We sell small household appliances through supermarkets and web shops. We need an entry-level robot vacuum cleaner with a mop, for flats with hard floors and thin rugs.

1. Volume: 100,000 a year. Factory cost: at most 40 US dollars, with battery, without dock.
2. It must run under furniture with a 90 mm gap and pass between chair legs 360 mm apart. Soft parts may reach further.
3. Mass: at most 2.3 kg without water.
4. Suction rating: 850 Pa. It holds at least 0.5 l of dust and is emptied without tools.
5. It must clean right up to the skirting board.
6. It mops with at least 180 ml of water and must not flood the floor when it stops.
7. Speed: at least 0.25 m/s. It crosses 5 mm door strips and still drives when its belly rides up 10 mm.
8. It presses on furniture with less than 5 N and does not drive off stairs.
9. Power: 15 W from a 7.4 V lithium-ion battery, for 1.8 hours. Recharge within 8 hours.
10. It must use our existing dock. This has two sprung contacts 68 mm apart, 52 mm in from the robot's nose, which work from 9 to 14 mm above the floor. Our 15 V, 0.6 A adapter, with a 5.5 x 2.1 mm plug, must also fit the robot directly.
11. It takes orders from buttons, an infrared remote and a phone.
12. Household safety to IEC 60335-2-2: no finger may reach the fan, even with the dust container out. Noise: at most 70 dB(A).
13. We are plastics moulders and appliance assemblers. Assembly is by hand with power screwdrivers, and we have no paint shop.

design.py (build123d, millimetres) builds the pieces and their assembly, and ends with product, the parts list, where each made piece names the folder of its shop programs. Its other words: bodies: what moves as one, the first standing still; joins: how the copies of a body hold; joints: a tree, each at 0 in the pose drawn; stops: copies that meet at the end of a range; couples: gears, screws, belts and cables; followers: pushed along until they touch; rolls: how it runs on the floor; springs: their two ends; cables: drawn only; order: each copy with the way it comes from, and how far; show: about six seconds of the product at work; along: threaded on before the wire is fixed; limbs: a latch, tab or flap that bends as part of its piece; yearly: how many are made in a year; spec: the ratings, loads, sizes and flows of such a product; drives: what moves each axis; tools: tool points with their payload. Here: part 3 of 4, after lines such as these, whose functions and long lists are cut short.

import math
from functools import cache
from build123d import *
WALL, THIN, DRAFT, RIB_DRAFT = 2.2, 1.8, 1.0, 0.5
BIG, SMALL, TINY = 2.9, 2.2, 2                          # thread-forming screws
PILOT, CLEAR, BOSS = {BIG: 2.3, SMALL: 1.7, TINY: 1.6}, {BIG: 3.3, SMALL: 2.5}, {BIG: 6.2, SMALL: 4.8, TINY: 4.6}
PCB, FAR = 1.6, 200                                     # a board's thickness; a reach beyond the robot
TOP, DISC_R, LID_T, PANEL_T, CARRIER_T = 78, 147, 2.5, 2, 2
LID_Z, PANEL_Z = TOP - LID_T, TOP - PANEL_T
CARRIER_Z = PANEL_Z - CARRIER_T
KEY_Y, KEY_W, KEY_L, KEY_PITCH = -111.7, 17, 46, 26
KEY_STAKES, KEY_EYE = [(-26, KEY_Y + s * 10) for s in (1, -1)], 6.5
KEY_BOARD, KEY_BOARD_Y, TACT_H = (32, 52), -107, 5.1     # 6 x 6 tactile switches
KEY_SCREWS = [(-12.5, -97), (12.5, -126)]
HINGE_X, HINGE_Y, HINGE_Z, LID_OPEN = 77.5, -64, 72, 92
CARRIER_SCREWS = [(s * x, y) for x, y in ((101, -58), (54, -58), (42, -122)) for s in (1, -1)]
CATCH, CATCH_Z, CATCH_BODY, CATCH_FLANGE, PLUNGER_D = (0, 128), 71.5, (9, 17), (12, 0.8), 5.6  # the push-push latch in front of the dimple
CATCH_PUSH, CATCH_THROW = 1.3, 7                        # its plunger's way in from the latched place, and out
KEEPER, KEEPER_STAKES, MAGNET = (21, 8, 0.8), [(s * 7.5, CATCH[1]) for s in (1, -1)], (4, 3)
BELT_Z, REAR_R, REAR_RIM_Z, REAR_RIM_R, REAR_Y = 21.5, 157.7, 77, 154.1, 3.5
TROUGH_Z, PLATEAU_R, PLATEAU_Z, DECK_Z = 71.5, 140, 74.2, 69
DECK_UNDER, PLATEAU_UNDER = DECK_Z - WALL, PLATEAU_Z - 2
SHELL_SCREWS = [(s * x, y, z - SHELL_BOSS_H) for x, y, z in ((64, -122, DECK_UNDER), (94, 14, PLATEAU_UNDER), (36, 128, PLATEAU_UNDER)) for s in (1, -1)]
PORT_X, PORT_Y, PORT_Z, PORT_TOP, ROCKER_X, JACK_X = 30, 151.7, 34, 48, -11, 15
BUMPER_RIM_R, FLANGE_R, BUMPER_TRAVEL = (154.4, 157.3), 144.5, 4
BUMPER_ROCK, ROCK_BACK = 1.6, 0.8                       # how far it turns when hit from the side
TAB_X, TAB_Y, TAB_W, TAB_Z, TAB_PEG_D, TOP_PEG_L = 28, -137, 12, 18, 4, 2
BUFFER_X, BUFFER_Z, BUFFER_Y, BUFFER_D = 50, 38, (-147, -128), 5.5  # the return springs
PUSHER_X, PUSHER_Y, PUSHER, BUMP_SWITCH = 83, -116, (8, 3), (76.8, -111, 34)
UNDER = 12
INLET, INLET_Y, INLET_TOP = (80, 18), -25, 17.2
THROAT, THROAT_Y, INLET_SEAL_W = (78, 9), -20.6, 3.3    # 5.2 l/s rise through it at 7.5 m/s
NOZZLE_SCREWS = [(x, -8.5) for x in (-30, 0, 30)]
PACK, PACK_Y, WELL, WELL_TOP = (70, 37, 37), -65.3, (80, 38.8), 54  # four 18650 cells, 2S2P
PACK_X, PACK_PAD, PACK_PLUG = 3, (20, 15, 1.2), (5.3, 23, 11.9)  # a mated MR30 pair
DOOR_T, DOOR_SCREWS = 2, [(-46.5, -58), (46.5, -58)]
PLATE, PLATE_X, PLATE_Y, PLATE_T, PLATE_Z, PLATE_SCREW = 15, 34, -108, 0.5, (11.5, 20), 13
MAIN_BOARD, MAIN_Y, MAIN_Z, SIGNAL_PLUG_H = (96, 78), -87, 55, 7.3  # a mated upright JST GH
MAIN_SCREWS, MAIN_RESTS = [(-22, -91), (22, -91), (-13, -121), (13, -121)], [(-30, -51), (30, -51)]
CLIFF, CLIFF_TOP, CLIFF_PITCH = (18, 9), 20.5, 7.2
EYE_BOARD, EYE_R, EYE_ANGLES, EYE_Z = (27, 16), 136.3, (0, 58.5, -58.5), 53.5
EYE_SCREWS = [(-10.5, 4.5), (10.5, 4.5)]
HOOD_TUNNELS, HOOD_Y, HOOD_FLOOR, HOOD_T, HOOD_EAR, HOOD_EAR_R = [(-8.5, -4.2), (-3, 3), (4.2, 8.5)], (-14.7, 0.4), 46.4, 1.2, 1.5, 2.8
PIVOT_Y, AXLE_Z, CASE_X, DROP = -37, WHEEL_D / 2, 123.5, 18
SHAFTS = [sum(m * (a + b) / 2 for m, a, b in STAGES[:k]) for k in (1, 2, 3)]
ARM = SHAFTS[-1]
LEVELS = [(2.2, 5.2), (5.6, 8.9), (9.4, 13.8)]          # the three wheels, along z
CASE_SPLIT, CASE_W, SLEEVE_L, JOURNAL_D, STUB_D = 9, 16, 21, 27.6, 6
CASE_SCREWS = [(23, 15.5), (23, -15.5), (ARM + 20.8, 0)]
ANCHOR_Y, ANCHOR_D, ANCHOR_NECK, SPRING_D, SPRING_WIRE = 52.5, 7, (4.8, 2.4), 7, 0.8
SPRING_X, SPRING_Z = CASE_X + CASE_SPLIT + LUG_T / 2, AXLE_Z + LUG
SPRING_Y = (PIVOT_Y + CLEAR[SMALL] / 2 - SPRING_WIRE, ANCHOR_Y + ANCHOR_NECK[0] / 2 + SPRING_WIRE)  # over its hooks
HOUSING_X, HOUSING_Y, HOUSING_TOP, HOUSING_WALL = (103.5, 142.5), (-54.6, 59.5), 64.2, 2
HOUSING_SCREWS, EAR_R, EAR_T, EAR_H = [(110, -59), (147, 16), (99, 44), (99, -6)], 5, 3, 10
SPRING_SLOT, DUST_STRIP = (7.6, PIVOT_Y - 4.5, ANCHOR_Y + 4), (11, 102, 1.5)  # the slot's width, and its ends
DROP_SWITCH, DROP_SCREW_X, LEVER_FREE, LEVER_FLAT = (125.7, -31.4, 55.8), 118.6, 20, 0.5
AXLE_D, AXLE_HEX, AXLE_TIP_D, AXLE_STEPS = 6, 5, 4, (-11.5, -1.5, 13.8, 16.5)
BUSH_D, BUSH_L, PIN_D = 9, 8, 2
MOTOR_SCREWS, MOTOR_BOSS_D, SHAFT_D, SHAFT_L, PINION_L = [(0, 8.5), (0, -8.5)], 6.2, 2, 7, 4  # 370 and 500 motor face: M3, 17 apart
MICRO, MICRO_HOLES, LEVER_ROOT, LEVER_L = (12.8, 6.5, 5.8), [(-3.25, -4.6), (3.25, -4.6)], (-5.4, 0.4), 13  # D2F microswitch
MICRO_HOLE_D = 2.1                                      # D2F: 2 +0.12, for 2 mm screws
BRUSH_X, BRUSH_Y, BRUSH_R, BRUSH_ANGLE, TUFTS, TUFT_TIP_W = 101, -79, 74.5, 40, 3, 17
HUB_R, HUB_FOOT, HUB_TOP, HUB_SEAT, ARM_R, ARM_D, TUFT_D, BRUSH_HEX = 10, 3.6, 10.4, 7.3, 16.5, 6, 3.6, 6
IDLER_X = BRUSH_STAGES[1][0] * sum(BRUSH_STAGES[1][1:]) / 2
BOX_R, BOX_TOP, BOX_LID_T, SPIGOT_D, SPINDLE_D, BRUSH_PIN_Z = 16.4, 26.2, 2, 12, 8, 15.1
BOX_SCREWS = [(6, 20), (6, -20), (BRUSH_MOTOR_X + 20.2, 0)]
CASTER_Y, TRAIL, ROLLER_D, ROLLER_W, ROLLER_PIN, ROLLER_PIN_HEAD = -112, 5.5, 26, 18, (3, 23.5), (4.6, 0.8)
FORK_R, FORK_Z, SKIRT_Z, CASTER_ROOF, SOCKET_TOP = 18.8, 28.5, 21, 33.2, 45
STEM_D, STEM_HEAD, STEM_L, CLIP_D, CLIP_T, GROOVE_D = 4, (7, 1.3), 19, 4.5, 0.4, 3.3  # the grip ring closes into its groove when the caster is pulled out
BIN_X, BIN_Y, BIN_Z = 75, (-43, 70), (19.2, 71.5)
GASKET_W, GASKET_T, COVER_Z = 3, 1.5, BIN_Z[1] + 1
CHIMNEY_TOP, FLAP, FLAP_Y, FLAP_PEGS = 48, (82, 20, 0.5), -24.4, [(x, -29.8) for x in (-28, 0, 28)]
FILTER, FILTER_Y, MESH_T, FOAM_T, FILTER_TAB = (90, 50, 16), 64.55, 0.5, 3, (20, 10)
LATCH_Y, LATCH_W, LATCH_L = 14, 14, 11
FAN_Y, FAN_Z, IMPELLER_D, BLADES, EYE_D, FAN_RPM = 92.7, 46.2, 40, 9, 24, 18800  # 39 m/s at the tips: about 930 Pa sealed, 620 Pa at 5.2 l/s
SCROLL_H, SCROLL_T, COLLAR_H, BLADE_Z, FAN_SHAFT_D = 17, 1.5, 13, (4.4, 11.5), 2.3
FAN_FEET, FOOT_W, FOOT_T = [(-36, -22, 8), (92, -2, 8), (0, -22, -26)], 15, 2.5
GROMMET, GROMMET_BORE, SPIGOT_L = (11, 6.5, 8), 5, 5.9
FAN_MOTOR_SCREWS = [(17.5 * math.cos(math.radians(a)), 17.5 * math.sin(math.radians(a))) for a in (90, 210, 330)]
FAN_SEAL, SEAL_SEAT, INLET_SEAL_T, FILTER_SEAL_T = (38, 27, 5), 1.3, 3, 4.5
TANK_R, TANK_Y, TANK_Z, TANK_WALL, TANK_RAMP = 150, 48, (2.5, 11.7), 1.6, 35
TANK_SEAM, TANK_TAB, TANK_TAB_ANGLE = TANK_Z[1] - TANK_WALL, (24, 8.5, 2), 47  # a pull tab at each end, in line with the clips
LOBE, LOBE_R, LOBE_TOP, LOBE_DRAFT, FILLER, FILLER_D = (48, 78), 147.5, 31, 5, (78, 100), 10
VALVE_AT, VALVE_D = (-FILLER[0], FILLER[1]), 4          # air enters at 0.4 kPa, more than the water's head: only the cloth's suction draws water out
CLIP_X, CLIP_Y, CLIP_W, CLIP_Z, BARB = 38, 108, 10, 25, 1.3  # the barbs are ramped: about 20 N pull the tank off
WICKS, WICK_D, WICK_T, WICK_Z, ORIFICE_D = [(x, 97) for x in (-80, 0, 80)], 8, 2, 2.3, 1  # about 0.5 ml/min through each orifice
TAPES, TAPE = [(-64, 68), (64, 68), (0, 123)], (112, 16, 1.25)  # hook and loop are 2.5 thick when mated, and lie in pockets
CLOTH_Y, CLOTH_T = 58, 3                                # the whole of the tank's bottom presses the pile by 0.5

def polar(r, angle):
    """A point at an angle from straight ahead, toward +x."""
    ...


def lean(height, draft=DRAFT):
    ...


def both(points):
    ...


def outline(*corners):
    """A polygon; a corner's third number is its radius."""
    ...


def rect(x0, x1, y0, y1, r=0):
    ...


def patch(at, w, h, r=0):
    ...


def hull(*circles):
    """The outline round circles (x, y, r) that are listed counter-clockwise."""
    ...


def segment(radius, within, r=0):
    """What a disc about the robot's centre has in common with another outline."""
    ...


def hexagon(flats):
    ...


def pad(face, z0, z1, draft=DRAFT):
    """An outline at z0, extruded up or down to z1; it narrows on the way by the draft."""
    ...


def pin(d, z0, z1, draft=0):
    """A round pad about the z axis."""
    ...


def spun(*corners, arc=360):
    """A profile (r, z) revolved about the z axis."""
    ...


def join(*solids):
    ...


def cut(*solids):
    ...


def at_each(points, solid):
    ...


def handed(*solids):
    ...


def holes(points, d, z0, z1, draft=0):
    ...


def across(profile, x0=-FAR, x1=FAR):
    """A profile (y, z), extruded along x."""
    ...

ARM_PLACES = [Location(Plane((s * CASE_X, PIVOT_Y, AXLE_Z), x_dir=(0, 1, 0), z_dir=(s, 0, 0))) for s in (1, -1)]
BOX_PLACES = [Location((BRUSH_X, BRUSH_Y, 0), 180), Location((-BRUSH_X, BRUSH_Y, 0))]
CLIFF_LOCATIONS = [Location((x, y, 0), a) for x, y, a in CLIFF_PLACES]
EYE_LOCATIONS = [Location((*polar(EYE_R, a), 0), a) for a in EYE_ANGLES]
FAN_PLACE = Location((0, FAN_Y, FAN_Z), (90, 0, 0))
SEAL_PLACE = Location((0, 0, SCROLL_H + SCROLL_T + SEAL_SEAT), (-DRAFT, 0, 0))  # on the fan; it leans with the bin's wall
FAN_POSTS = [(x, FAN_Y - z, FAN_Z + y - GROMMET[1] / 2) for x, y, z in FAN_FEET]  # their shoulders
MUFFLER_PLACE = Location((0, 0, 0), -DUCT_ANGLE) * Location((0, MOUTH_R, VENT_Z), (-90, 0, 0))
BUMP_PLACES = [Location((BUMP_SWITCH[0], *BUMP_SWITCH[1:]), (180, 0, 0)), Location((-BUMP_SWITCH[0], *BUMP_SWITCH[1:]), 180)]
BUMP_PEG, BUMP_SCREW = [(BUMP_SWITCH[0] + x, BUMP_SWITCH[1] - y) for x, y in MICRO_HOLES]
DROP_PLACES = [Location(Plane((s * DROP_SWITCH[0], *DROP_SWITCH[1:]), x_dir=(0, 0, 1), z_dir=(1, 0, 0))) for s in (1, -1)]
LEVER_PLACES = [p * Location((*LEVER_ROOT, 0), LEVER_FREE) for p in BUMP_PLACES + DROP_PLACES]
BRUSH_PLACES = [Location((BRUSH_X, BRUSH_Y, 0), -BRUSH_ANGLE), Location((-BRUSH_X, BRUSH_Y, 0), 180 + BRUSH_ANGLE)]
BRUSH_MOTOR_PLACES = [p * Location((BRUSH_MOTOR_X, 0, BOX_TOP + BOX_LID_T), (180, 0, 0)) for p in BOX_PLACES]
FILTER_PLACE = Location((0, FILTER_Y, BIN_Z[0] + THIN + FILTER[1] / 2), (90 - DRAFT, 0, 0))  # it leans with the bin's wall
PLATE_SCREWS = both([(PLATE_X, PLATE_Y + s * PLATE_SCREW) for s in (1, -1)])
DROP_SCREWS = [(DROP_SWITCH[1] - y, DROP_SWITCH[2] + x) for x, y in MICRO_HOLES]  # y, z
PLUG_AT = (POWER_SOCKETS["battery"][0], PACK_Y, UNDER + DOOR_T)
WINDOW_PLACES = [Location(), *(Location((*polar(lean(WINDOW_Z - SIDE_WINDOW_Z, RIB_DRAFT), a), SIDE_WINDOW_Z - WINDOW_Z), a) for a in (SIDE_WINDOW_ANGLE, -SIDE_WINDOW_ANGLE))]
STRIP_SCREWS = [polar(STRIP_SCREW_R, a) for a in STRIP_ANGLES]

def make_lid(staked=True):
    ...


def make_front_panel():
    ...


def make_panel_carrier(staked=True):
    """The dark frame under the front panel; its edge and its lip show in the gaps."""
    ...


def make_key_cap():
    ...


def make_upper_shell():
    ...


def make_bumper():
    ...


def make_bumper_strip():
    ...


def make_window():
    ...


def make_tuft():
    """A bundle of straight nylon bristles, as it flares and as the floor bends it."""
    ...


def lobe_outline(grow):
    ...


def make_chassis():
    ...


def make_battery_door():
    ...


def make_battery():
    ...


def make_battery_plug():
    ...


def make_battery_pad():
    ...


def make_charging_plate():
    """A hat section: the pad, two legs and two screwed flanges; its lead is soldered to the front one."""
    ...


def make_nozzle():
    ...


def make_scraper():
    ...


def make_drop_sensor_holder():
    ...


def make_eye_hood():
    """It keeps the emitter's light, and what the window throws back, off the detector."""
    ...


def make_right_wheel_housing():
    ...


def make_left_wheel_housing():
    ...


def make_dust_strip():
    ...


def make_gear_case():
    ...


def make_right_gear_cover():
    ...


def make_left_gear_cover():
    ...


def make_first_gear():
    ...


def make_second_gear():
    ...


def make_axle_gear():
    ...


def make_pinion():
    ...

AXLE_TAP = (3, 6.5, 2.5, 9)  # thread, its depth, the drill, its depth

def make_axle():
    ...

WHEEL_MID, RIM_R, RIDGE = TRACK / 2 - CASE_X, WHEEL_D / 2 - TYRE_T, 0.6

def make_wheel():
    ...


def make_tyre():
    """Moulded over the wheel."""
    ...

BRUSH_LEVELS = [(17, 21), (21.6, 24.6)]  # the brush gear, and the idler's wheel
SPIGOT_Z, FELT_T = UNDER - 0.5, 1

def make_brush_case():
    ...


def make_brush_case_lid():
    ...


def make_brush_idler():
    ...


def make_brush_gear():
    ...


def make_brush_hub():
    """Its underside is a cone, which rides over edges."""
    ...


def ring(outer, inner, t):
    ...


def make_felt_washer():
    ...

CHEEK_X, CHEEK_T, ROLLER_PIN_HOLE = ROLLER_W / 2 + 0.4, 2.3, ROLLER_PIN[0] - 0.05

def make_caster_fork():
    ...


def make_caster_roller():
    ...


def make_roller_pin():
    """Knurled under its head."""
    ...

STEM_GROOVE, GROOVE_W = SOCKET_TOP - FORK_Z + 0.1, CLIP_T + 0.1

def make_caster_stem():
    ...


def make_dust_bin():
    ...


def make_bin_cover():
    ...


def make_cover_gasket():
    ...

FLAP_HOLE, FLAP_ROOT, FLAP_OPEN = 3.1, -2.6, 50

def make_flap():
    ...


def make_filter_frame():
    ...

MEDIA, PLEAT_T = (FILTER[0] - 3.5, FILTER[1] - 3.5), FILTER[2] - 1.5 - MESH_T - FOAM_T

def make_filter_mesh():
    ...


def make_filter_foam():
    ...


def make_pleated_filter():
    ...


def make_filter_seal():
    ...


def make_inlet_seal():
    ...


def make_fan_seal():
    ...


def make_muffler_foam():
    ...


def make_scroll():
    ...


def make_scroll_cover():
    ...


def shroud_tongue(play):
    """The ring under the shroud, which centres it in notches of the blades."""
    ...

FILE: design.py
def make_impeller():
    low, high = BLADE_Z
    r = IMPELLER_D / 2
    with BuildSketch() as blade:
        with BuildLine():
            back = ThreePointArc(polar(r - 0.2, -42), polar(16.4, -20), polar(12.4, 2.5))
            face = ThreePointArc(polar(11.3, -2.5), polar(15.2, -23), polar(r - 1.4, -44.5))
            Line(back @ 1, face @ 0)
            Line(face @ 1, back @ 0)
        make_face()
    with BuildPart() as impeller:
        join(spun((0, low - 1.4), (r, low - 1.4), (r, low), (4.6, low), (2.8, low + 1.8), (2.6, high - 1.5), (0, high - 1.5)))
        join(*(Rot(0, 0, k * 360 / BLADES) * pad(blade.face(), low, high) for k in range(BLADES)))
        holes([(0, 0)], FAN_SHAFT_D, low - 1.4, high)
        cut(shroud_tongue(0.05))
    return impeller.part


def make_impeller_shroud():
    z, r, eye, top = BLADE_Z[1], IMPELLER_D / 2, EYE_D / 2, SCROLL_H - 0.5
    with BuildPart() as shroud:
        join(spun((eye, z, 1.5), (r, z), (r, z + 1.3), (eye + 1.3, z + 1.3, 0.8), (eye + 1.1, top), (eye - 0.1, top)), shroud_tongue(0))
    return shroud.part


# ---------------------------------------------------------------- tank and mop

def tank_outline(inset, front=TANK_Y):
    return segment(TANK_R - inset, rect(-FAR, FAR, front + inset, FAR), 6 - inset)


def clip_lane():
    """The room behind a clip's barb, whose floor falls to the rear."""
    y, top = CLIP_Y + 1, CLIP_Z + 1.2
    return Plane.YZ * pad(outline((y, TANK_Z[1]), (FAR, TANK_Z[1] - lean(FAR - y, 0.7)), (FAR, top), (y, top)), CLIP_X - CLIP_W / 2, CLIP_X + CLIP_W / 2, 0)


def make_tank():
    low, high, y = TANK_SEAM, TANK_Z[1], CLIP_Y + 1
    with BuildPart() as tank:
        join(pad(tank_outline(0), low, high, 0), *handed(pad(lobe_outline(0), high, LOBE_TOP, LOBE_DRAFT)))
        cut(*handed(pad(lobe_outline(-TANK_WALL), low, LOBE_TOP - TANK_WALL, LOBE_DRAFT)))
        holes([FILLER], FILLER_D, LOBE_TOP - TANK_WALL, LOBE_TOP)
        holes([VALVE_AT], VALVE_D, LOBE_TOP - TANK_WALL, LOBE_TOP)
        cut(*handed(clip_lane()))
        join(pad(tank_outline(TANK_WALL + 0.1, TANK_Y + 2), low, low - 1.2, 5) - pad(tank_outline(TANK_WALL + 1.3, TANK_Y + 2), low, low - 2, 0))
        join(*at_each([(x, y) for x in (-30, 0, 30) for y in (85, 108)], pin(2.6, low, TANK_Z[0] + TANK_WALL, DRAFT)))
        clip = outline((y - 1.7, high), (y, high), (y, CLIP_Z - 0.45), (y + BARB, CLIP_Z + 1.05), (y + BARB, CLIP_Z + 1.2), (y - 0.4, CLIP_Z + 4.2), (y - 1.3, CLIP_Z + 4.2))
        join(*handed(Plane.YZ * pad(clip, CLIP_X - CLIP_W / 2, CLIP_X + CLIP_W / 2, 0)))
    return tank.part


def tray_form(inset):
    """The tray's outside, or with an inset its inside; its front is a ramp that rides over strips and cables."""
    y, z, run = TANK_Y + inset / math.sin(math.radians(TANK_RAMP)), TANK_SEAM - 0.8, lean(1, 90 - TANK_RAMP)
    return pad(tank_outline(inset), TANK_SEAM, TANK_Z[0] + inset) & across(outline((y - 5 * run, z + 5), (y + z * run, 0), (FAR, 0), (FAR, z + 5)))


def make_tank_bottom():
    low, pocket, roof = TANK_Z[0], TANK_Z[0] + 2 * TAPE[2], WICK_Z + WICK_T
    width, reach, t = TANK_TAB
    with BuildPart() as bottom:
        join(tray_form(0), *handed(Rot(0, 0, -TANK_TAB_ANGLE) * pad(rect(-width / 2, width / 2, TANK_R - 6, TANK_R + reach, 4), TANK_SEAM, TANK_SEAM - t, 0)))
        cut(tray_form(TANK_WALL))
        join(*(pad(patch(p, TAPE[0] + 0.6 + 2 * TANK_WALL, TAPE[1] + 0.6 + 2 * TANK_WALL, 3.3 + TANK_WALL), low + TANK_WALL, pocket + TANK_WALL) for p in TAPES))
        cut(*(pad(patch(p, TAPE[0] + 0.6, TAPE[1] + 0.6, 3.3), low, pocket) for p in TAPES))
        join(*at_each(WICKS, pin(WICK_D + 2.6, low + TANK_WALL, roof + 1.2)))
        holes(WICKS, 0.9 * WICK_D, low, roof)
        holes(WICKS, ORIFICE_D, roof, roof + 1.2)
    return bottom.part


def make_tank_plug():
    r = FILLER_D / 2 + 0.25
    with BuildPart() as plug:
        join(spun((0, 1.5), (r + 2.5, 1.5, 0.5), (r + 2.5, 0), (r, 0), (r, -3.2), (r - 0.8, -4.5), (r - 2, -4.5), (r - 1.9, -0.3), (0, -0.3)))
        join(pad(rect(0, r + 9, -3, 3, 2), 0, 1.2, 0))
    return plug.part


def make_wick():
    with BuildPart() as wick:
        Cylinder(WICK_D / 2, WICK_T, align=(Align.CENTER, Align.CENTER, Align.MIN))
    return wick.part


def make_mop_cloth():
    with BuildPart() as cloth:
        join(pad(tank_outline(0, CLOTH_Y), 0, CLOTH_T, 0))
    return cloth.part


def make_tape():
    with BuildPart() as tape:
        join(pad(patch((0, 0), *TAPE[:2], 3), 0, TAPE[2], 0))
    return tape.part


# ---------------------------------------------------------------- boards and springs

def bare_board(size, screws=()):
    with BuildPart() as board:
        join(pad(patch((0, 0), *size, 1), 0, PCB, 0))
        if screws:
            holes(screws, 2.4, 0, PCB)
    return board.part


MAIN_HOLES = [(x, y - MAIN_Y) for x, y in MAIN_SCREWS]
KEY_HOLES = [(x, y - KEY_BOARD_Y) for x, y in KEY_SCREWS]


def make_main_board():
    return bare_board(MAIN_BOARD, MAIN_HOLES)


def make_key_board():
    return bare_board(KEY_BOARD, KEY_HOLES)


def make_eye_board():
    return bare_board(EYE_BOARD, EYE_SCREWS)


def make_drop_sensor_board():
    return bare_board(CLIFF)


WHEEL_SPRING = dict(wire=SPRING_WIRE, outer=SPRING_D, active_coils=54, free_length=63, fitted_length=SPRING_Y[1] - SPRING_Y[0], ends="hooks")  # wound slightly open, with no initial tension
BUMPER_SPRING = dict(wire=0.4, outer=BUFFER_D, active_coils=14, free_length=26, fitted_length=BUFFER_Y[1] - BUFFER_Y[0], ends="closed")


def coil(spring):
    return ring(spring["outer"], spring["outer"] - 2 * spring["wire"], spring["fitted_length"])


def make_wheel_spring():
    return coil(WHEEL_SPRING)


def make_bumper_spring():
    return coil(BUMPER_SPRING)


# ---------------------------------------------------------------- bought parts

def make_screw(d, length, tapping=True):
    """A pan head with a cross recess: thread-forming, or ISO 7045."""
    head, high = (1.9 * d, 0.83 * d) if tapping else (5.6, 2.4)
    tip = [(0.1 * d, -length), (d / 2, 0.8 * d - length)] if tapping else [(0.38 * d, -length), (d / 2, 0.12 * d - length)]
    with BuildPart() as screw:
        join(spun((0, -length), *tip, (d / 2, 0), (head / 2, 0), (head / 2, 0.55 * high), (0.32 * head, high), (0, high)))
        cut(*(pad(patch((0, 0), *size), high, 0.45 * high, 0) for size in ((d, 0.25 * d), (0.25 * d, d))))
    return screw.part


def make_pin(d, length):
    with BuildPart() as dowel:
        Cylinder(d / 2, length, align=(Align.CENTER, Align.CENTER, Align.MIN))
        chamfer(dowel.edges().filter_by(GeomType.CIRCLE), 0.2)
    return dowel.part


WHEEL_MOTOR, BRUSH_MOTOR, MOTOR_THREAD = (24.4, 31), (32, 19.5), 2.6


def can_motor(d, length):
    """A brushed motor's can, with its face on z = 0."""
    join(spun((0, 1.5), (MOTOR_BOSS_D / 2, 1.5), (MOTOR_BOSS_D / 2, 0), (d / 2, 0, 0.8), (d / 2, -length, 0.5), (3.2, -length), (3.2, -length - 1), (0, -length - 1)))
    holes(MOTOR_SCREWS, 3, 0, -MOTOR_THREAD)
    holes([(0, 0)], SHAFT_D + 0.08, 1.5, -length - 1)
    cut(pin(d - 5, -4, 4 - length))


def armature(d, length, tail):
    r = SHAFT_D / 2
    join(spun((0, SHAFT_L), (r - 0.2, SHAFT_L), (r, SHAFT_L - 0.2), (r, -4.1), (d / 2 - 3, -4.1), (d / 2 - 3, 4.1 - length), (r, 4.1 - length),
              (r, -length - tail), (0, -length - tail)))


def make_wheel_motor():
    d, length = WHEEL_MOTOR
    with BuildPart() as motor:
        can_motor(d, length)
        join(pad(hull((0, 0, 11), (0, 9, 7.5)), -length - 1, -length - 2.2, 0) - pin(SHAFT_D + 1, 0, -FAR))  # encoder board
        join(*(Pos(0, s * 8) * pin(2, -length, -length - 1) for s in (1, -1)), pad(patch((0, 12), 13, 4.5), -length - 2.2, -length - 7, 0))
    return motor.part


def make_wheel_rotor():
    d, length = WHEEL_MOTOR
    with BuildPart() as rotor:
        armature(d, length, 6)
        join(pin(13, -length - 3.5, -length - 6))  # encoder magnet
    return rotor.part


def make_brush_motor():
    d, length = BRUSH_MOTOR
    with BuildPart() as motor:
        can_motor(d, length)
        join(*(pad(patch((0, s * 11), 2.5, 0.5), -length, -length - 3, 0) for s in (1, -1)))
    return motor.part


def make_brush_rotor():
    with BuildPart() as rotor:
        armature(*BRUSH_MOTOR, 1.5)
    return rotor.part


def make_fan_motor():
    with BuildPart() as motor:
        join(pin(34, -COLLAR_H, -COLLAR_H - PCB), *(pad(hull((*p, 3), (p[0] / 2, p[1] / 2, 5)), -COLLAR_H, -COLLAR_H - PCB, 0) for p in FAN_MOTOR_SCREWS))
        join(pin(19.5, -COLLAR_H, -2), pad(patch((6, 7), 10, 4.5), -COLLAR_H - PCB, -COLLAR_H - PCB - 5, 0))
        holes(FAN_MOTOR_SCREWS, CLEAR[SMALL], -COLLAR_H, -COLLAR_H - PCB)
        holes([(0, 0)], FAN_SHAFT_D + 0.08, 0, 1 - COLLAR_H)
    return motor.part


def make_fan_rotor():
    r, foot = FAN_SHAFT_D / 2, 1.5 - COLLAR_H
    with BuildPart() as rotor:
        join(spun((0, 0.1 + 1 - COLLAR_H), (r, 0.1 + 1 - COLLAR_H), (r, -1.9), (10.2, -1.9), (10.2, foot), (12, foot), (12, 0, 1), (2.5, 0), (2.5, BLADE_Z[0] - 1.4), (r, BLADE_Z[0] - 1.4), (r, BLADE_Z[1] - 1.5), (0, BLADE_Z[1] - 1.5)))
        join(*(Rot(0, 0, 45 * k) * pad(rect(0, r + 0.1, -0.08, 0.08), BLADE_Z[0] - 1.4, BLADE_Z[1] - 2.5, 0) for k in range(8)))  # straight knurl
    return rotor.part


def make_grommet():
    d, h, neck = GROMMET
    with BuildPart() as grommet:
        join(spun((GROMMET_BORE / 2, -h / 2), (d / 2, -h / 2, 0.6), (d / 2, -FOOT_T / 2), (neck / 2, -FOOT_T / 2), (neck / 2, FOOT_T / 2), (d / 2, FOOT_T / 2), (d / 2, h / 2, 0.6), (GROMMET_BORE / 2, h / 2)))
    return grommet.part


def make_microswitch():
    """The face with the lever lies on y = 0."""
    w, h, t = MICRO
    with BuildPart() as switch:
        join(pad(rect(-w / 2, w / 2, -h, 0), -t / 2, t / 2, 0), *(pad(patch((x, -h - 1.5), 0.5, 3), -0.6, 0.6, 0) for x in (-5.08, 0, 5.08)))
        join(*(pad(patch(LEVER_ROOT, 1.8, 1.8), s * 1.9, s * t / 2, 0) for s in (1, -1)))
        holes(MICRO_HOLES, MICRO_HOLE_D, -t, t)
        cut(Pos(*LEVER_ROOT) * pin(0.7, -2.5, 2.5))
    return switch.part


def make_switch_lever():
    with BuildPart() as lever:
        join(pad(rect(0, LEVER_L, -0.15, 0.15), -1.8, 1.8, 0), pin(0.6, -2.4, 2.4))
    return lever.part


def make_rocker_switch():
    with BuildPart() as switch:
        join(pad(patch((0, 0), 21, 15), 0, 2, 0), pad(patch((0, 0), 19, 12.7), 0, -11, 0), *(pad(patch((x, 0), 0.8, 4.8), -11, -17.1, 0) for x in (-3.5, 3.5)))
        join(Plane.XZ * pad(outline((-8.3, 2), (8.3, 2), (8.3, 5), (0, 3.1), (-8.3, 3)), -5, 5, 0))
    return switch.part


def make_jack():
    with BuildPart() as jack:
        join(spun((0, -13), (3.25, -13), (3.25, -8), (4, -8), (4, 0), (5, 0), (5, 2), (2.85, 2), (2.85, -7), (1, -7), (1, 1), (0, 1)))
    return jack.part


def make_jack_nut():
    with BuildPart() as nut:
        join(pad(hexagon(13), 0, 4, 0))
        holes([(0, 0)], 8, 0, 4)
    return nut.part


def make_clip():
    """An open ring of round wire."""
    with BuildPart() as clip:
        with BuildSketch(Plane.XZ):
            with Locations(((CLIP_D - CLIP_T) / 2, 0)):
                Circle(CLIP_T / 2)
        revolve(axis=Axis.Z, revolution_arc=315)
    return clip.part


KEEPER_Z = LID_Z - KEEPER[2]
COLLAR_Z = CATCH_Z - 3 - CATCH_THROW  # the plunger's collar, latched


def make_lid_latch():
    """It snaps into a square hole; its spring and heart cam lie inside."""
    (side, length), (flange, t), under = CATCH_BODY, CATCH_FLANGE, CATCH_Z - THIN
    with BuildPart() as latch:
        join(pad(patch((0, 0), side, side), CATCH_Z, CATCH_Z - length, 0), pad(patch((0, 0), flange, flange, 1), CATCH_Z, CATCH_Z + t, 0))
        join(across(outline((-side / 2 - 0.5, under), (-side / 2, under - 4), (side / 2, under - 4), (side / 2 + 0.5, under)), -2, 2))
        cut(pin(PLUNGER_D + 0.15, COLLAR_Z, CATCH_Z + t), pin(PLUNGER_D + 1.6, COLLAR_Z - CATCH_PUSH, COLLAR_Z + 2 + CATCH_THROW))
    return latch.part


def make_latch_plunger():
    """A magnet in its tip holds the lid's keeper."""
    with BuildPart() as plunger:
        join(pin(PLUNGER_D, COLLAR_Z, KEEPER_Z), pin(PLUNGER_D + 1.4, COLLAR_Z, COLLAR_Z + 2))
        holes([(0, 0)], MAGNET[0], KEEPER_Z, KEEPER_Z - MAGNET[1])
    return plunger.part


def make_latch_keeper():
    with BuildPart() as keeper:
        join(pad(patch((0, 0), *KEEPER[:2], 2), 0, KEEPER[2], 0))
        holes([(x, 0) for x, y in KEEPER_STAKES], 2.55, 0, KEEPER[2])
    return keeper.part


def make_air_valve():
    """A duckbill with a flange and a bead, whose lips hang in the tank."""
    r, under = VALVE_D / 2 + 0.1, -TANK_WALL
    with BuildPart() as valve:
        join(spun((1, 1), (r + 1.2, 1), (r + 1.2, 0), (r, 0), (r, under), (r + 0.4, under), (r - 0.4, under - 1.5), (0.5, under - 5), (0, under - 5), (0, under - 4.3), (1, under - 1)))
    return valve.part


# ---------------------------------------------------------------- assembly

def down(points, z):
    """Places for screws that point down, with their heads on z."""
    return [Location((*p[:2], z)) for p in points]


def up(points, z):
    return [Location((*p[:2], z), (180, 0, 0)) for p in points]


if __name__ == "__main__":
    small, nozzle_screw, medium = (make_screw(SMALL, length) for length in (6.5, 8, 9.5))
    drop_screw, switch_screw, hood, dust_strip = make_screw(TINY, 9.5), make_screw(TINY, 13), make_eye_hood(), make_dust_strip()
    big, long_screw, motor_screw, wheel_screw = make_screw(BIG, 9.5), make_screw(BIG, 13), make_screw(3, 4, False), make_screw(3, 6, False)
    window, tuft, plate, holder, drop_board, eye_board = make_window(), make_tuft(), make_charging_plate(), make_drop_sensor_holder(), make_drop_sensor_board(), make_eye_board()
    case, first_gear, second_gear, axle_gear, pinion, axle = make_gear_case(), make_first_gear(), make_second_gear(), make_axle_gear(), make_pinion(), make_axle()
    wheel, tyre, wheel_motor, wheel_rotor, wheel_spring, bumper_spring = make_wheel(), make_tyre(), make_wheel_motor(), make_wheel_rotor(), make_wheel_spring(), make_bumper_spring()
    brush_case, brush_lid, idler, brush_gear, hub, felt = make_brush_case(), make_brush_case_lid(), make_brush_idler(), make_brush_gear(), make_brush_hub(), make_felt_washer()
    brush_motor, brush_rotor, switch, lever, grommet, wick, tape = make_brush_motor(), make_brush_rotor(), make_microswitch(), make_switch_lever(), make_grommet(), make_wick(), make_tape()
    gear_pin, idler_pin, bush, washer = make_pin(PIN_D, 14), make_pin(PIN_D, 12), ring(BUSH_D, AXLE_D + 0.06, BUSH_L), ring(7, 3.2, 0.5)
    to_rear = (-90, 0, 0)
    assembly = Compound(children=[
        Location() * make_chassis(),  # Chassis-1
        Location() * make_upper_shell(),  # Upper shell-1

        *[Location((x, y, z - WALL), (180, 0, 0)) * big for x, y, z in SHELL_SCREWS],  # Shell screw
        Location() * make_panel_carrier(),  # Panel carrier-1
        *[p * small for p in up(CARRIER_SCREWS, DECK_UNDER)],  # Carrier screw
        Location() * make_front_panel(),  # Front panel-1
        Location() * make_key_cap(),  # Key cap-1
        Location((0, KEY_BOARD_Y, DECK_Z)) * make_key_board(),  # Key board-1
        *[p * small for p in down(KEY_SCREWS, DECK_Z + PCB)],  # Key board screw
        *[p * Location((0, 0, EYE_Z), (0, 180, 0)) * eye_board for p in EYE_LOCATIONS],  # Eye board
        *[p * hood for p in EYE_LOCATIONS],  # Eye hood
        *[p * q * medium for p in EYE_LOCATIONS for q in up(EYE_SCREWS, EYE_Z - PCB - HOOD_EAR)],  # Eye board screw
        Location() * make_lid(),  # Lid-1
        Location((*CATCH, KEEPER_Z)) * make_latch_keeper(),  # Latch keeper-1
        Location((*CATCH, 0)) * make_lid_latch(),  # Lid latch-1
        Location((*CATCH, 0)) * make_latch_plunger(),  # Latch plunger-1
        Location((*CATCH, KEEPER_Z - MAGNET[1])) * make_pin(*MAGNET),  # Latch magnet-1
        Location() * make_bumper(),  # Bumper-1
        Location() * make_bumper_strip(),  # Bumper strip-1
        *[p * small for p in up(STRIP_SCREWS, BELT_Z - THIN)],  # Strip screw
        *[p * window for p in WINDOW_PLACES],  # Window
        *[Location((s * BUFFER_X, BUFFER_Y[0], BUFFER_Z), to_rear) * bumper_spring for s in (1, -1)],  # Bumper spring
        *[p * switch for p in BUMP_PLACES + DROP_PLACES],  # Microswitch
        *[p * lever for p in LEVER_PLACES],  # Switch lever
        *[p * switch_screw for p in down(both([BUMP_SCREW]), BUMP_SWITCH[2] + MICRO[2] / 2)],  # Switch screw
        Location() * make_right_wheel_housing(),  # Right wheel housing-1
        Location() * make_left_wheel_housing(),  # Left wheel housing-1
        *[p * big for p in down(both(HOUSING_SCREWS), AXLE_Z + EAR_T)],  # Housing screw
        *[Location((s * DROP_SCREW_X, *p), (0, -90 * s, 0)) * drop_screw for s in (1, -1) for p in DROP_SCREWS],  # Drop switch screw
        *[p * dust_strip for p in down(both([(SPRING_X, sum(SPRING_SLOT[1:]) / 2)]), HOUSING_TOP)],  # Dust strip
        *[p * case for p in ARM_PLACES],  # Gear case
        ARM_PLACES[0] * make_right_gear_cover(),  # Right gear cover-1
        ARM_PLACES[1] * make_left_gear_cover(),  # Left gear cover-1
        *[p * q * small for p in ARM_PLACES for q in down(CASE_SCREWS, CASE_SPLIT + 2)],  # Case screw
        *[p * wheel_motor for p in (ARM_PLACES[0], ARM_PLACES[1] * Location((0, 0, 0), 180))],  # Wheel motor
        *[p * wheel_rotor for p in ARM_PLACES],  # Wheel rotor
        *[p * Location((0, 0, 2)) * pinion for p in ARM_PLACES],  # Pinion
        *[p * q * motor_screw for p in ARM_PLACES for q in down(MOTOR_SCREWS, THIN)],  # Motor screw
        *[p * Location((u, 0, z)) * gear_pin for p in ARM_PLACES for u, z in zip(SHAFTS, (0, 2))],  # Gear pin
        *[p * Location((SHAFTS[0], 0, LEVELS[0][0])) * first_gear for p in ARM_PLACES],  # First gear
        *[p * Location((SHAFTS[1], 0, LEVELS[1][0])) * second_gear for p in ARM_PLACES],  # Second gear
        *[p * Location((ARM, 0, LEVELS[2][0])) * axle_gear for p in ARM_PLACES],  # Axle gear
        *[p * Location((ARM, 0, 1.2)) * bush for p in ARM_PLACES],  # Axle bush
        *[p * Location((ARM, 0, 0)) * axle for p in ARM_PLACES],  # Axle
        *[p * Location((ARM, 0, WHEEL_MID)) * wheel for p in ARM_PLACES],  # Wheel
        *[p * Location((ARM, 0, WHEEL_MID)) * tyre for p in ARM_PLACES],  # Tyre
        *[p * q * washer for p in ARM_PLACES for q in up([(ARM, 0)], AXLE_STEPS[0] - THIN)],  # Wheel washer
        *[p * q * wheel_screw for p in ARM_PLACES for q in up([(ARM, 0)], AXLE_STEPS[0] - THIN - 0.5)],  # Wheel screw
        *[Location((s * SPRING_X, SPRING_Y[0], SPRING_Z), to_rear) * wheel_spring for s in (1, -1)],  # Wheel spring
        *[p * washer for p in down(both([(SPRING_X, ANCHOR_Y)]), SPRING_Z + ANCHOR_NECK[1] / 2)],  # Anchor washer
        *[p * medium for p in down(both([(SPRING_X, ANCHOR_Y)]), SPRING_Z + ANCHOR_NECK[1] / 2 + 0.5)],  # Anchor screw
        *[p * brush_case for p in BOX_PLACES],  # Brush case
        *[p * brush_lid for p in BOX_PLACES],  # Brush case lid
        *[p * q * long_screw for p in BOX_PLACES for q in down(BOX_SCREWS, BOX_TOP + BOX_LID_T)],  # Gearbox screw
        *[p * brush_motor for p in BRUSH_MOTOR_PLACES],  # Brush motor
        *[p * brush_rotor for p in BRUSH_MOTOR_PLACES],  # Brush rotor
        *[p * Location((0, 0, SHAFT_L - PINION_L)) * pinion for p in BRUSH_MOTOR_PLACES],  # Pinion
        *[p * q * motor_screw for p in BRUSH_MOTOR_PLACES for q in down(MOTOR_SCREWS, BOX_LID_T)],  # Motor screw
        *[p * Location((IDLER_X, 0, BRUSH_PIN_Z)) * idler_pin for p in BOX_PLACES],  # Idler pin
        *[p * Location((IDLER_X, 0, BRUSH_LEVELS[1][1]), (180, 0, 0)) * idler for p in BOX_PLACES],  # Brush idler
        *[p * brush_gear for p in BRUSH_PLACES],  # Brush gear
        *[p * Location((0, 0, SPIGOT_Z - FELT_T)) * felt for p in BRUSH_PLACES],  # Felt washer
        *[p * hub for p in BRUSH_PLACES],  # Brush hub
        *[p * Location((0, 0, 0), k * 360 / TUFTS) * tuft for p in BRUSH_PLACES for k in range(TUFTS)],  # Tuft
        *[p * medium for p in up(both([(BRUSH_X, BRUSH_Y)]), HUB_SEAT - THIN)],  # Brush screw
        Location((0, CASTER_Y, 0)) * make_caster_fork(),  # Caster fork-1
        Location((0, CASTER_Y, FORK_Z)) * make_caster_stem(),  # Caster stem-1
        Location((0, CASTER_Y, FORK_Z + STEM_GROOVE + GROOVE_W / 2)) * make_clip(),  # Stem clip-1
        Location((0, CASTER_Y + TRAIL, ROLLER_D / 2), (0, 90, 0)) * make_caster_roller(),  # Caster roller-1
        Location((CHEEK_X + CHEEK_T - 0.11, CASTER_Y + TRAIL, ROLLER_D / 2), (0, -90, 0)) * make_roller_pin(),  # Roller pin-1
        FAN_PLACE * make_scroll(),  # Scroll-1
        FAN_PLACE * make_scroll_cover(),  # Scroll cover-1
        FAN_PLACE * make_fan_motor(),  # Fan motor-1
        FAN_PLACE * make_fan_rotor(),  # Fan rotor-1
        FAN_PLACE * make_impeller(),  # Impeller-1
        FAN_PLACE * make_impeller_shroud(),  # Impeller shroud-1
        *[FAN_PLACE * p * small for p in up(FAN_MOTOR_SCREWS, -COLLAR_H - PCB)],  # Fan motor screw
        FAN_PLACE * SEAL_PLACE * make_fan_seal(),  # Fan seal-1
        MUFFLER_PLACE * make_muffler_foam(),  # Muffler foam-1
        *[Location((x, y, z + GROMMET[1] / 2)) * grommet for x, y, z in FAN_POSTS],  # Grommet
        *[Location((x, y, z + SPIGOT_L)) * washer for x, y, z in FAN_POSTS],  # Fan washer
        *[Location((x, y, z + SPIGOT_L + 0.5)) * medium for x, y, z in FAN_POSTS],  # Fan screw
        Location() * make_dust_bin(),  # Dust bin-1
        Location() * make_bin_cover(),  # Bin cover-1
        Location((0, 0, COVER_Z - GASKET_T)) * make_cover_gasket(),  # Cover gasket-1
        Location((0, FLAP_Y, CHIMNEY_TOP)) * make_flap(),  # Flap-1
        FILTER_PLACE * make_filter_frame(),  # Filter frame-1
        FILTER_PLACE * Location((0, 0, PLEAT_T + FOAM_T)) * make_filter_mesh(),  # Filter mesh-1
        FILTER_PLACE * Location((0, 0, PLEAT_T)) * make_filter_foam(),  # Filter foam-1
        FILTER_PLACE * make_pleated_filter(),  # Pleated filter-1
        FILTER_PLACE * Location((0, 0, -FILTER_SEAL_T)) * make_filter_seal(),  # Filter seal-1
        Location((0, THROAT_Y, INLET_TOP)) * make_inlet_seal(),  # Inlet seal-1
        Location() * make_nozzle(),  # Nozzle-1
        Location() * make_scraper(),  # Scraper-1
        *[p * nozzle_screw for p in up(NOZZLE_SCREWS, UNDER - 3)],  # Nozzle screw
        Location((PACK_X, PACK_Y, UNDER + DOOR_T)) * make_battery(),  # Battery-1
        Location((PACK_X, PACK_Y, UNDER + DOOR_T + PACK[2])) * make_battery_pad(),  # Battery pad-1
        Location(PLUG_AT) * make_battery_plug(),  # Battery plug-1
        Location() * make_battery_door(),  # Battery door-1
        *[p * small for p in up(DOOR_SCREWS, UNDER)],  # Door screw
        *[Location((s * PLATE_X, PLATE_Y, 0)) * plate for s in (1, -1)],  # Charging plate
        *[p * small for p in down(PLATE_SCREWS, PLATE_Z[1])],  # Plate screw
        Location((0, MAIN_Y, MAIN_Z)) * make_main_board(),  # Main board-1
        *[p * small for p in down(MAIN_SCREWS, MAIN_Z + PCB)],  # Main board screw
        *[p * holder for p in CLIFF_LOCATIONS],  # Drop sensor holder
        *[p * Location((0, 0, CLIFF_TOP + PCB), (0, 180, 0)) * drop_board for p in CLIFF_LOCATIONS],  # Drop sensor board
        Location((ROCKER_X, PORT_Y, PORT_Z), to_rear) * make_rocker_switch(),  # Power switch-1
        Location((JACK_X, PORT_Y, PORT_Z), to_rear) * make_jack(),  # Charging jack-1
        Location((JACK_X, PORT_Y - WALL - 4, PORT_Z), to_rear) * make_jack_nut(),  # Jack nut-1
        Location() * make_tank(),  # Tank-1
        Location() * make_tank_bottom(),  # Tank bottom-1
        Location((*FILLER, LOBE_TOP)) * make_tank_plug(),  # Tank plug-1
        Location((*VALVE_AT, LOBE_TOP)) * make_air_valve(),  # Air valve-1
        *[p * wick for p in down(WICKS, WICK_Z)],  # Wick
        *[p * tape for p in down(TAPES, TANK_Z[0] + TAPE[2])],  # Hook tape
        *[p * tape for p in down(TAPES, TANK_Z[0])],  # Loop tape
        Location() * make_mop_cloth(),  # Mop cloth-1
    ])


# ---------------------------------------------------------------- product

def copies(piece, first, last=None):
    """The names of a piece's copies: the first so many, or from first to last."""
    return [f"{piece}-{k}" for k in (range(first, last + 1) if last else range(1, first + 1))]


def share(piece, each, side, before=0):
    """One side's share of a piece's copies."""
    return copies(piece, before + each * (side - 1) + 1, before + each * side)


def made(names, material, finish, **more):
    return {name: {"folder": name.lower().replace(" ", "_"), "material": material, "finish": finish, **more} for name in names}


def bought(names, item, **more):
    return {name: {"bought": item, **more} for name in names}


def put(names, way=(0, 0, 1), travel=70, **more):
    return {"put": [names] if isinstance(names, str) else names, "from": list(way), "travel": travel, **more}


def group(name, first, *steps):
    return {"group": name, "steps": [{"put": [first] if isinstance(first, str) else first}, *steps]}


def hinge(name, on, at, axis, **more):
    return {"name": name, "type": "hinge", "on": on, "moves": name, "at": list(at), "axis": list(axis), **more}


def mesh(follows, drive, ratio, *between):
    return {"follows": follows, "drive": drive, "ratio": -ratio, "between": list(between)}


ABOVE, BELOW, AHEAD, BEHIND = (0, 0, 1), (0, 0, -1), (0, -1, 0), (0, 1, 0)
SIDES = [(1, 1, "right"), (2, -1, "left")]  # copy, sign of x, name
MOTOR_THREADS = [{"male": False, "d": 3, "pitch": 0.5, "from": [x, y, 0], "to": [x, y, -MOTOR_THREAD]} for x, y in MOTOR_SCREWS]
WHITE, IVORY, BLACK = "#f1f1f1 plastic", "#e9ebe6 plastic", "#1d1d20 plastic"
LATCH, FAN_MOTOR = "snap-in magnetic push-push latch, holds 5 N, throws 7 mm", "brushless motor 7.4 V 9 W 20000 rpm with knurled shaft, on its driver board"
LID_PUSH = round(math.degrees((LID_Z - PLATEAU_Z) / (PLATEAU_R - HINGE_Y)), 2)  # pressed at its dimple, the lid meets the shell

pieces = {
    **made(["Upper shell", "Bumper", "Bumper strip"], "ABS", WHITE),
    **made(["Lid", "Front panel"], "ABS", IVORY),
    **made(["Key cap"], "PC", "#e2e2e2 plastic"),
    **made(["Window"], "PC", "#260d0b plastic"),
    **made(["Chassis", "Panel carrier", "Battery door", "Nozzle", "Drop sensor holder", "Eye hood", "Right wheel housing", "Left wheel housing", "Gear case", "Wheel", "Brush hub",
            "Impeller", "Impeller shroud"], "ABS", BLACK),
    **made(["Right gear cover", "Left gear cover", "Brush case", "Brush case lid"], "acetal (POM)", BLACK),
    **made(["Scroll", "Scroll cover", "Filter frame", "Bin cover"], "ABS", "#8b919c plastic"),
    **made(["Dust bin"], "ABS", "clear"),
    **made(["Tank", "Tank bottom"], "ABS", "#56606b plastic"),
    **made(["First gear", "Axle gear", "Brush idler", "Caster fork"], "acetal (POM)", "#f3f0e6 plastic"),
    **made(["Second gear", "Brush gear", "Caster roller"], "PA6", "#b9c8d0 plastic"),
    **made(["Tyre"], "TPE", "dark grey rubber"),
    **made(["Scraper"], "rubber NR", "dark grey rubber"),
    **made(["Flap", "Tank plug"], "silicone", "grey rubber"),
    **made(["Inlet seal", "Fan seal", "Filter seal", "Cover gasket", "Filter foam", "Muffler foam", "Dust strip", "Battery pad"], "foam", "black foam"),
    **made(["Felt washer", "Wick"], "felt", "white felt"),
    **made(["Filter mesh"], "fabric", "white fabric"),
    **made(["Mop cloth"], "fabric", "#8fc3e0 fabric"),
    **made(["Pinion"], "brass C360", "brass"),
    **made(["Axle"], "cold-heading steel C10C", "zinc steel", threads=[{"male": False, "d": 3, "pitch": 0.5, "from": [0, 0, AXLE_STEPS[0]], "to": [0, 0, AXLE_STEPS[0] + AXLE_TAP[1]]}]),
    **made(["Caster stem", "Roller pin"], "cold-heading steel C10C", "zinc steel"),
    **made(["Charging plate"], "steel DC01", "nickel"),
    **made(["Wheel spring", "Bumper spring"], "spring steel", "steel"),
    **made(["Main board", "Key board", "Eye board", "Drop sensor board"], "FR4", "green"),
    **bought(["Carrier screw", "Key board screw", "Strip screw", "Case screw", "Fan motor screw", "Door screw", "Plate screw", "Main board screw"], "TAPPING 2.2x6.5"),
    **bought(["Nozzle screw"], "TAPPING 2.2x8"),
    **bought(["Brush screw", "Eye board screw", "Anchor screw", "Fan screw"], "TAPPING 2.2x9.5"),
    **bought(["Drop switch screw"], "TAPPING 2x9.5"),
    **bought(["Switch screw"], "TAPPING 2x13"),
    **bought(["Shell screw", "Housing screw"], "TAPPING 2.9x9.5"),
    **bought(["Gearbox screw"], "TAPPING 2.9x13"),
    **bought(["Motor screw"], "ISO7045 M3x4"),  # the M3 screws have a nylon locking patch: liquid thread-locker would craze the ABS that they clamp
    **bought(["Wheel screw"], "ISO7045 M3x6"),
    **bought(["Fan washer", "Anchor washer", "Wheel washer"], "ISO7089 M3"),
    **bought(["Gear pin"], "ISO2338 2x14"),
    **bought(["Idler pin"], "ISO2338 2x12"),
    **bought(["Stem clip"], f"wire grip ring {CLIP_D} x {CLIP_T}", material="spring steel", finish="steel", grams=0.01, flexible=True),
    **bought(["Lid latch"], LATCH, material="acetal (POM)", finish="white plastic", grams=1.6),
    **bought(["Latch plunger"], LATCH, material="acetal (POM)", finish="white plastic", grams=0.9),
    **bought(["Latch magnet"], LATCH, material="steel", finish="nickel", grams=0.3),
    **bought(["Latch keeper"], "steel strike plate 21 x 8 x 0.8, sold with the latch", material="steel", finish="nickel", grams=1),
    **bought(["Air valve"], "silicone duckbill valve for a 4 mm hole, opens at 0.4 kPa", material="silicone", finish="white rubber", grams=0.1),
    **bought(["Battery plug"], "MR30 three-pole plug and socket 15 A", material="PA6", finish="#e8b820 plastic", grams=2.5),
    **bought(["Power switch"], "SWITCH rocker"),
    **bought(["Charging jack"], "JACK 5.5x2.1"),
    **bought(["Jack nut"], "ISO4035 M8x1"),
    **bought(["Axle bush"], "sintered bronze bush 6 x 9 x 8", material="sintered bronze", finish="bronze", grams=2),
    **bought(["Wheel motor"], "370 DC motor 7.4 V 2 W 5400 rpm with Hall encoder", material="steel", finish="zinc steel", grams=34, threads=MOTOR_THREADS),
    **bought(["Wheel rotor"], "370 DC motor 7.4 V 2 W 5400 rpm with Hall encoder", material="steel", finish="blackened steel", grams=19),
    **bought(["Brush motor"], "500 DC motor 7.4 V 1 W 4100 rpm", material="steel", finish="zinc steel", grams=30, threads=MOTOR_THREADS),
    **bought(["Brush rotor"], "500 DC motor 7.4 V 1 W 4100 rpm", material="steel", finish="steel", grams=15),
    **bought(["Fan motor"], FAN_MOTOR, material="steel", finish="green plastic", grams=19),
    **bought(["Fan rotor"], FAN_MOTOR, material="steel", finish="zinc steel", grams=14),
    **bought(["Battery"], "lithium-ion pack 7.4 V 4400 mAh, four 18650 cells, with protection board and thermistor", finish="#1e5fd0 plastic", grams=190),
    **bought(["Microswitch"], "D2F lever microswitch 30 V 0.1 A", material="PBT-GF30", finish="black plastic", grams=0.6),
    **bought(["Switch lever"], "D2F lever microswitch 30 V 0.1 A", material="stainless steel 304", finish="steel", grams=0.1),
    **bought(["Grommet"], "rubber grommet 5 x 8 x 11", material="rubber NR", finish="black rubber", grams=0.45),
    **bought(["Pleated filter"], "pleated paper filter 87 x 47 x 11", material="card", finish="white", grams=7),
    **bought(["Tuft"], "tuft of 0.3 mm nylon bristles, 65 long", material="PA6", finish="#17191a plastic", grams=0.6),
    **bought(["Hook tape", "Loop tape"], "hook-and-loop tape 16 wide, 2.5 thick when mated", material="fabric", finish="black fabric", grams=0.6),
}

bodies = {
    "frame": ["Chassis-1"],
    "bumper": ["Bumper-1", "Bumper strip-1", *copies("Window", 3), *copies("Strip screw", 8)],
    "lid": ["Lid-1", "Latch keeper-1"],
    "latch": ["Latch plunger-1", "Latch magnet-1"],
    "bin": ["Dust bin-1", "Bin cover-1", "Cover gasket-1", "Flap-1", "Filter frame-1", "Filter mesh-1", "Filter foam-1", "Pleated filter-1", "Filter seal-1"],
    "fan": ["Fan rotor-1", "Impeller-1", "Impeller shroud-1"],
    "caster": ["Caster fork-1", "Caster stem-1", "Stem clip-1", "Roller pin-1"],
    "roller": ["Caster roller-1"],
}
joints = [
    {"name": "bumper", "type": "turn-slide", "on": "frame", "moves": "bumper", "axis": BEHIND, "about": ABOVE, "at": [0, TAB_Y, BUFFER_Z],
     "range": {"slide": [0, BUMPER_TRAVEL], "turn": [-BUMPER_ROCK, BUMPER_ROCK]}, "after": {"bumper.slide": ROCK_BACK}},
    hinge("lid", "frame", (0, HINGE_Y, HINGE_Z), (1, 0, 0), range=[-LID_PUSH, LID_OPEN], holds_by="hand"),  # shut it clings to the latch's magnet, and open it leans on its stop
    {"name": "latch", "type": "slide", "on": "frame", "moves": "latch", "axis": ABOVE, "at": [*CATCH, CATCH_Z], "range": [-CATCH_PUSH, CATCH_THROW]},
    {"name": "bin", "type": "slide", "on": "frame", "moves": "bin", "axis": ABOVE, "at": [0, LATCH_Y, BIN_Z[0]], "range": [0, 60], "comes_out": True, "after": {"lid": LID_OPEN}, "holds_by": "hand"},
    hinge("fan", "frame", (0, FAN_Y, FAN_Z), AHEAD),
    hinge("caster", "frame", (0, CASTER_Y, CASTER_ROOF), ABOVE),
    hinge("roller", "caster", (0, CASTER_Y + TRAIL, ROLLER_D / 2), (1, 0, 0)),
]
stops = [{"joint": "bumper.slide", "at": end, "between": ["Bumper strip-1", "Chassis-1"]} for end in (0, BUMPER_TRAVEL)]
stops += [{"joint": "lid", "at": -LID_PUSH, "between": ["Lid-1", "Upper shell-1"]}, {"joint": "lid", "at": LID_OPEN, "between": ["Lid-1", "Panel carrier-1"]},
          {"joint": "bin", "at": 0, "between": ["Dust bin-1", "Chassis-1"]}]
stops += [{"joint": "latch", "at": end, "between": ["Latch plunger-1", "Lid latch-1"]} for end in (-CATCH_PUSH, CATCH_THROW)]
joins = [
    ["Front panel-1", "Panel carrier-1", "glue"], ["Panel carrier-1", "Key cap-1", "stake"], ["Lid-1", "Latch keeper-1", "stake"], ["Lid latch-1", "Upper shell-1", "snap"],
    *[[name, "Bumper-1", "weld"] for name in copies("Window", 3)],
    ["Caster stem-1", "Caster fork-1", "press"], ["Roller pin-1", "Caster fork-1", "press"], ["Stem clip-1", "Caster stem-1", "snap"],
    ["Impeller-1", "Fan rotor-1", "press"], ["Impeller shroud-1", "Impeller-1", "weld"], ["Scroll cover-1", "Scroll-1", "weld"], ["Fan seal-1", "Scroll cover-1", "glue"],
    ["Bin cover-1", "Dust bin-1", "snap"], ["Flap-1", "Dust bin-1", "press"], ["Pleated filter-1", "Filter frame-1", "press"], ["Filter seal-1", "Filter frame-1", "glue"],
    ["Inlet seal-1", "Chassis-1", "glue"], ["Cover gasket-1", "Bin cover-1", "glue"], ["Muffler foam-1", "Scroll-1", "glue"],
    ["Battery pad-1", "Battery-1", "glue"], ["Power switch-1", "Chassis-1", "snap"], *[[name, "Chassis-1", "snap"] for name in copies("Drop sensor board", 3)],
    ["Tank bottom-1", "Tank-1", "weld"], ["Tank-1", "Chassis-1", "snap"], ["Tank plug-1", "Tank-1", "press"], ["Air valve-1", "Tank-1", "press"],
    *[[name, "Tank bottom-1", "press"] for name in copies("Wick", 3)],
    *[[name, "Tank bottom-1", "glue"] for name in copies("Hook tape", 3)], *[[name, "Mop cloth-1", "sew"] for name in copies("Loop tape", 3)],
]
KEY_ROOT, KEY_PRESS = KEY_STAKES[0][0] + KEY_EYE / 2 + 0.2, 1.4
limbs = [
    {"name": "key", "of": "Key cap-1", "box": [[KEY_ROOT, KEY_Y - KEY_L / 2, DECK_Z], [KEY_W / 2, KEY_Y + KEY_L / 2, TOP + 1]], "at": [KEY_ROOT, KEY_Y, CARRIER_Z - 0.5], "axis": BEHIND, "range": [0, KEY_PRESS]},
    {"name": "flap", "of": "Flap-1", "box": [[-FLAP[0] / 2, FLAP_ROOT, -1], [FLAP[0] / 2, FLAP[1], 2]], "at": [0, FLAP_Y + FLAP_ROOT, CHIMNEY_TOP], "axis": [1, 0, 0], "range": [0, FLAP_OPEN]},
]
followers = [{"joint": "latch", "between": ["Latch plunger-1", "Latch keeper-1"], "toward": 1}]
couples, springs, benches = [], [], []
drives = [{"joint": "fan", "by": ["Fan motor-1", "Fan rotor-1"], "rated": 0.003, "peak": 0.008, "speed": 6 * FAN_RPM}]
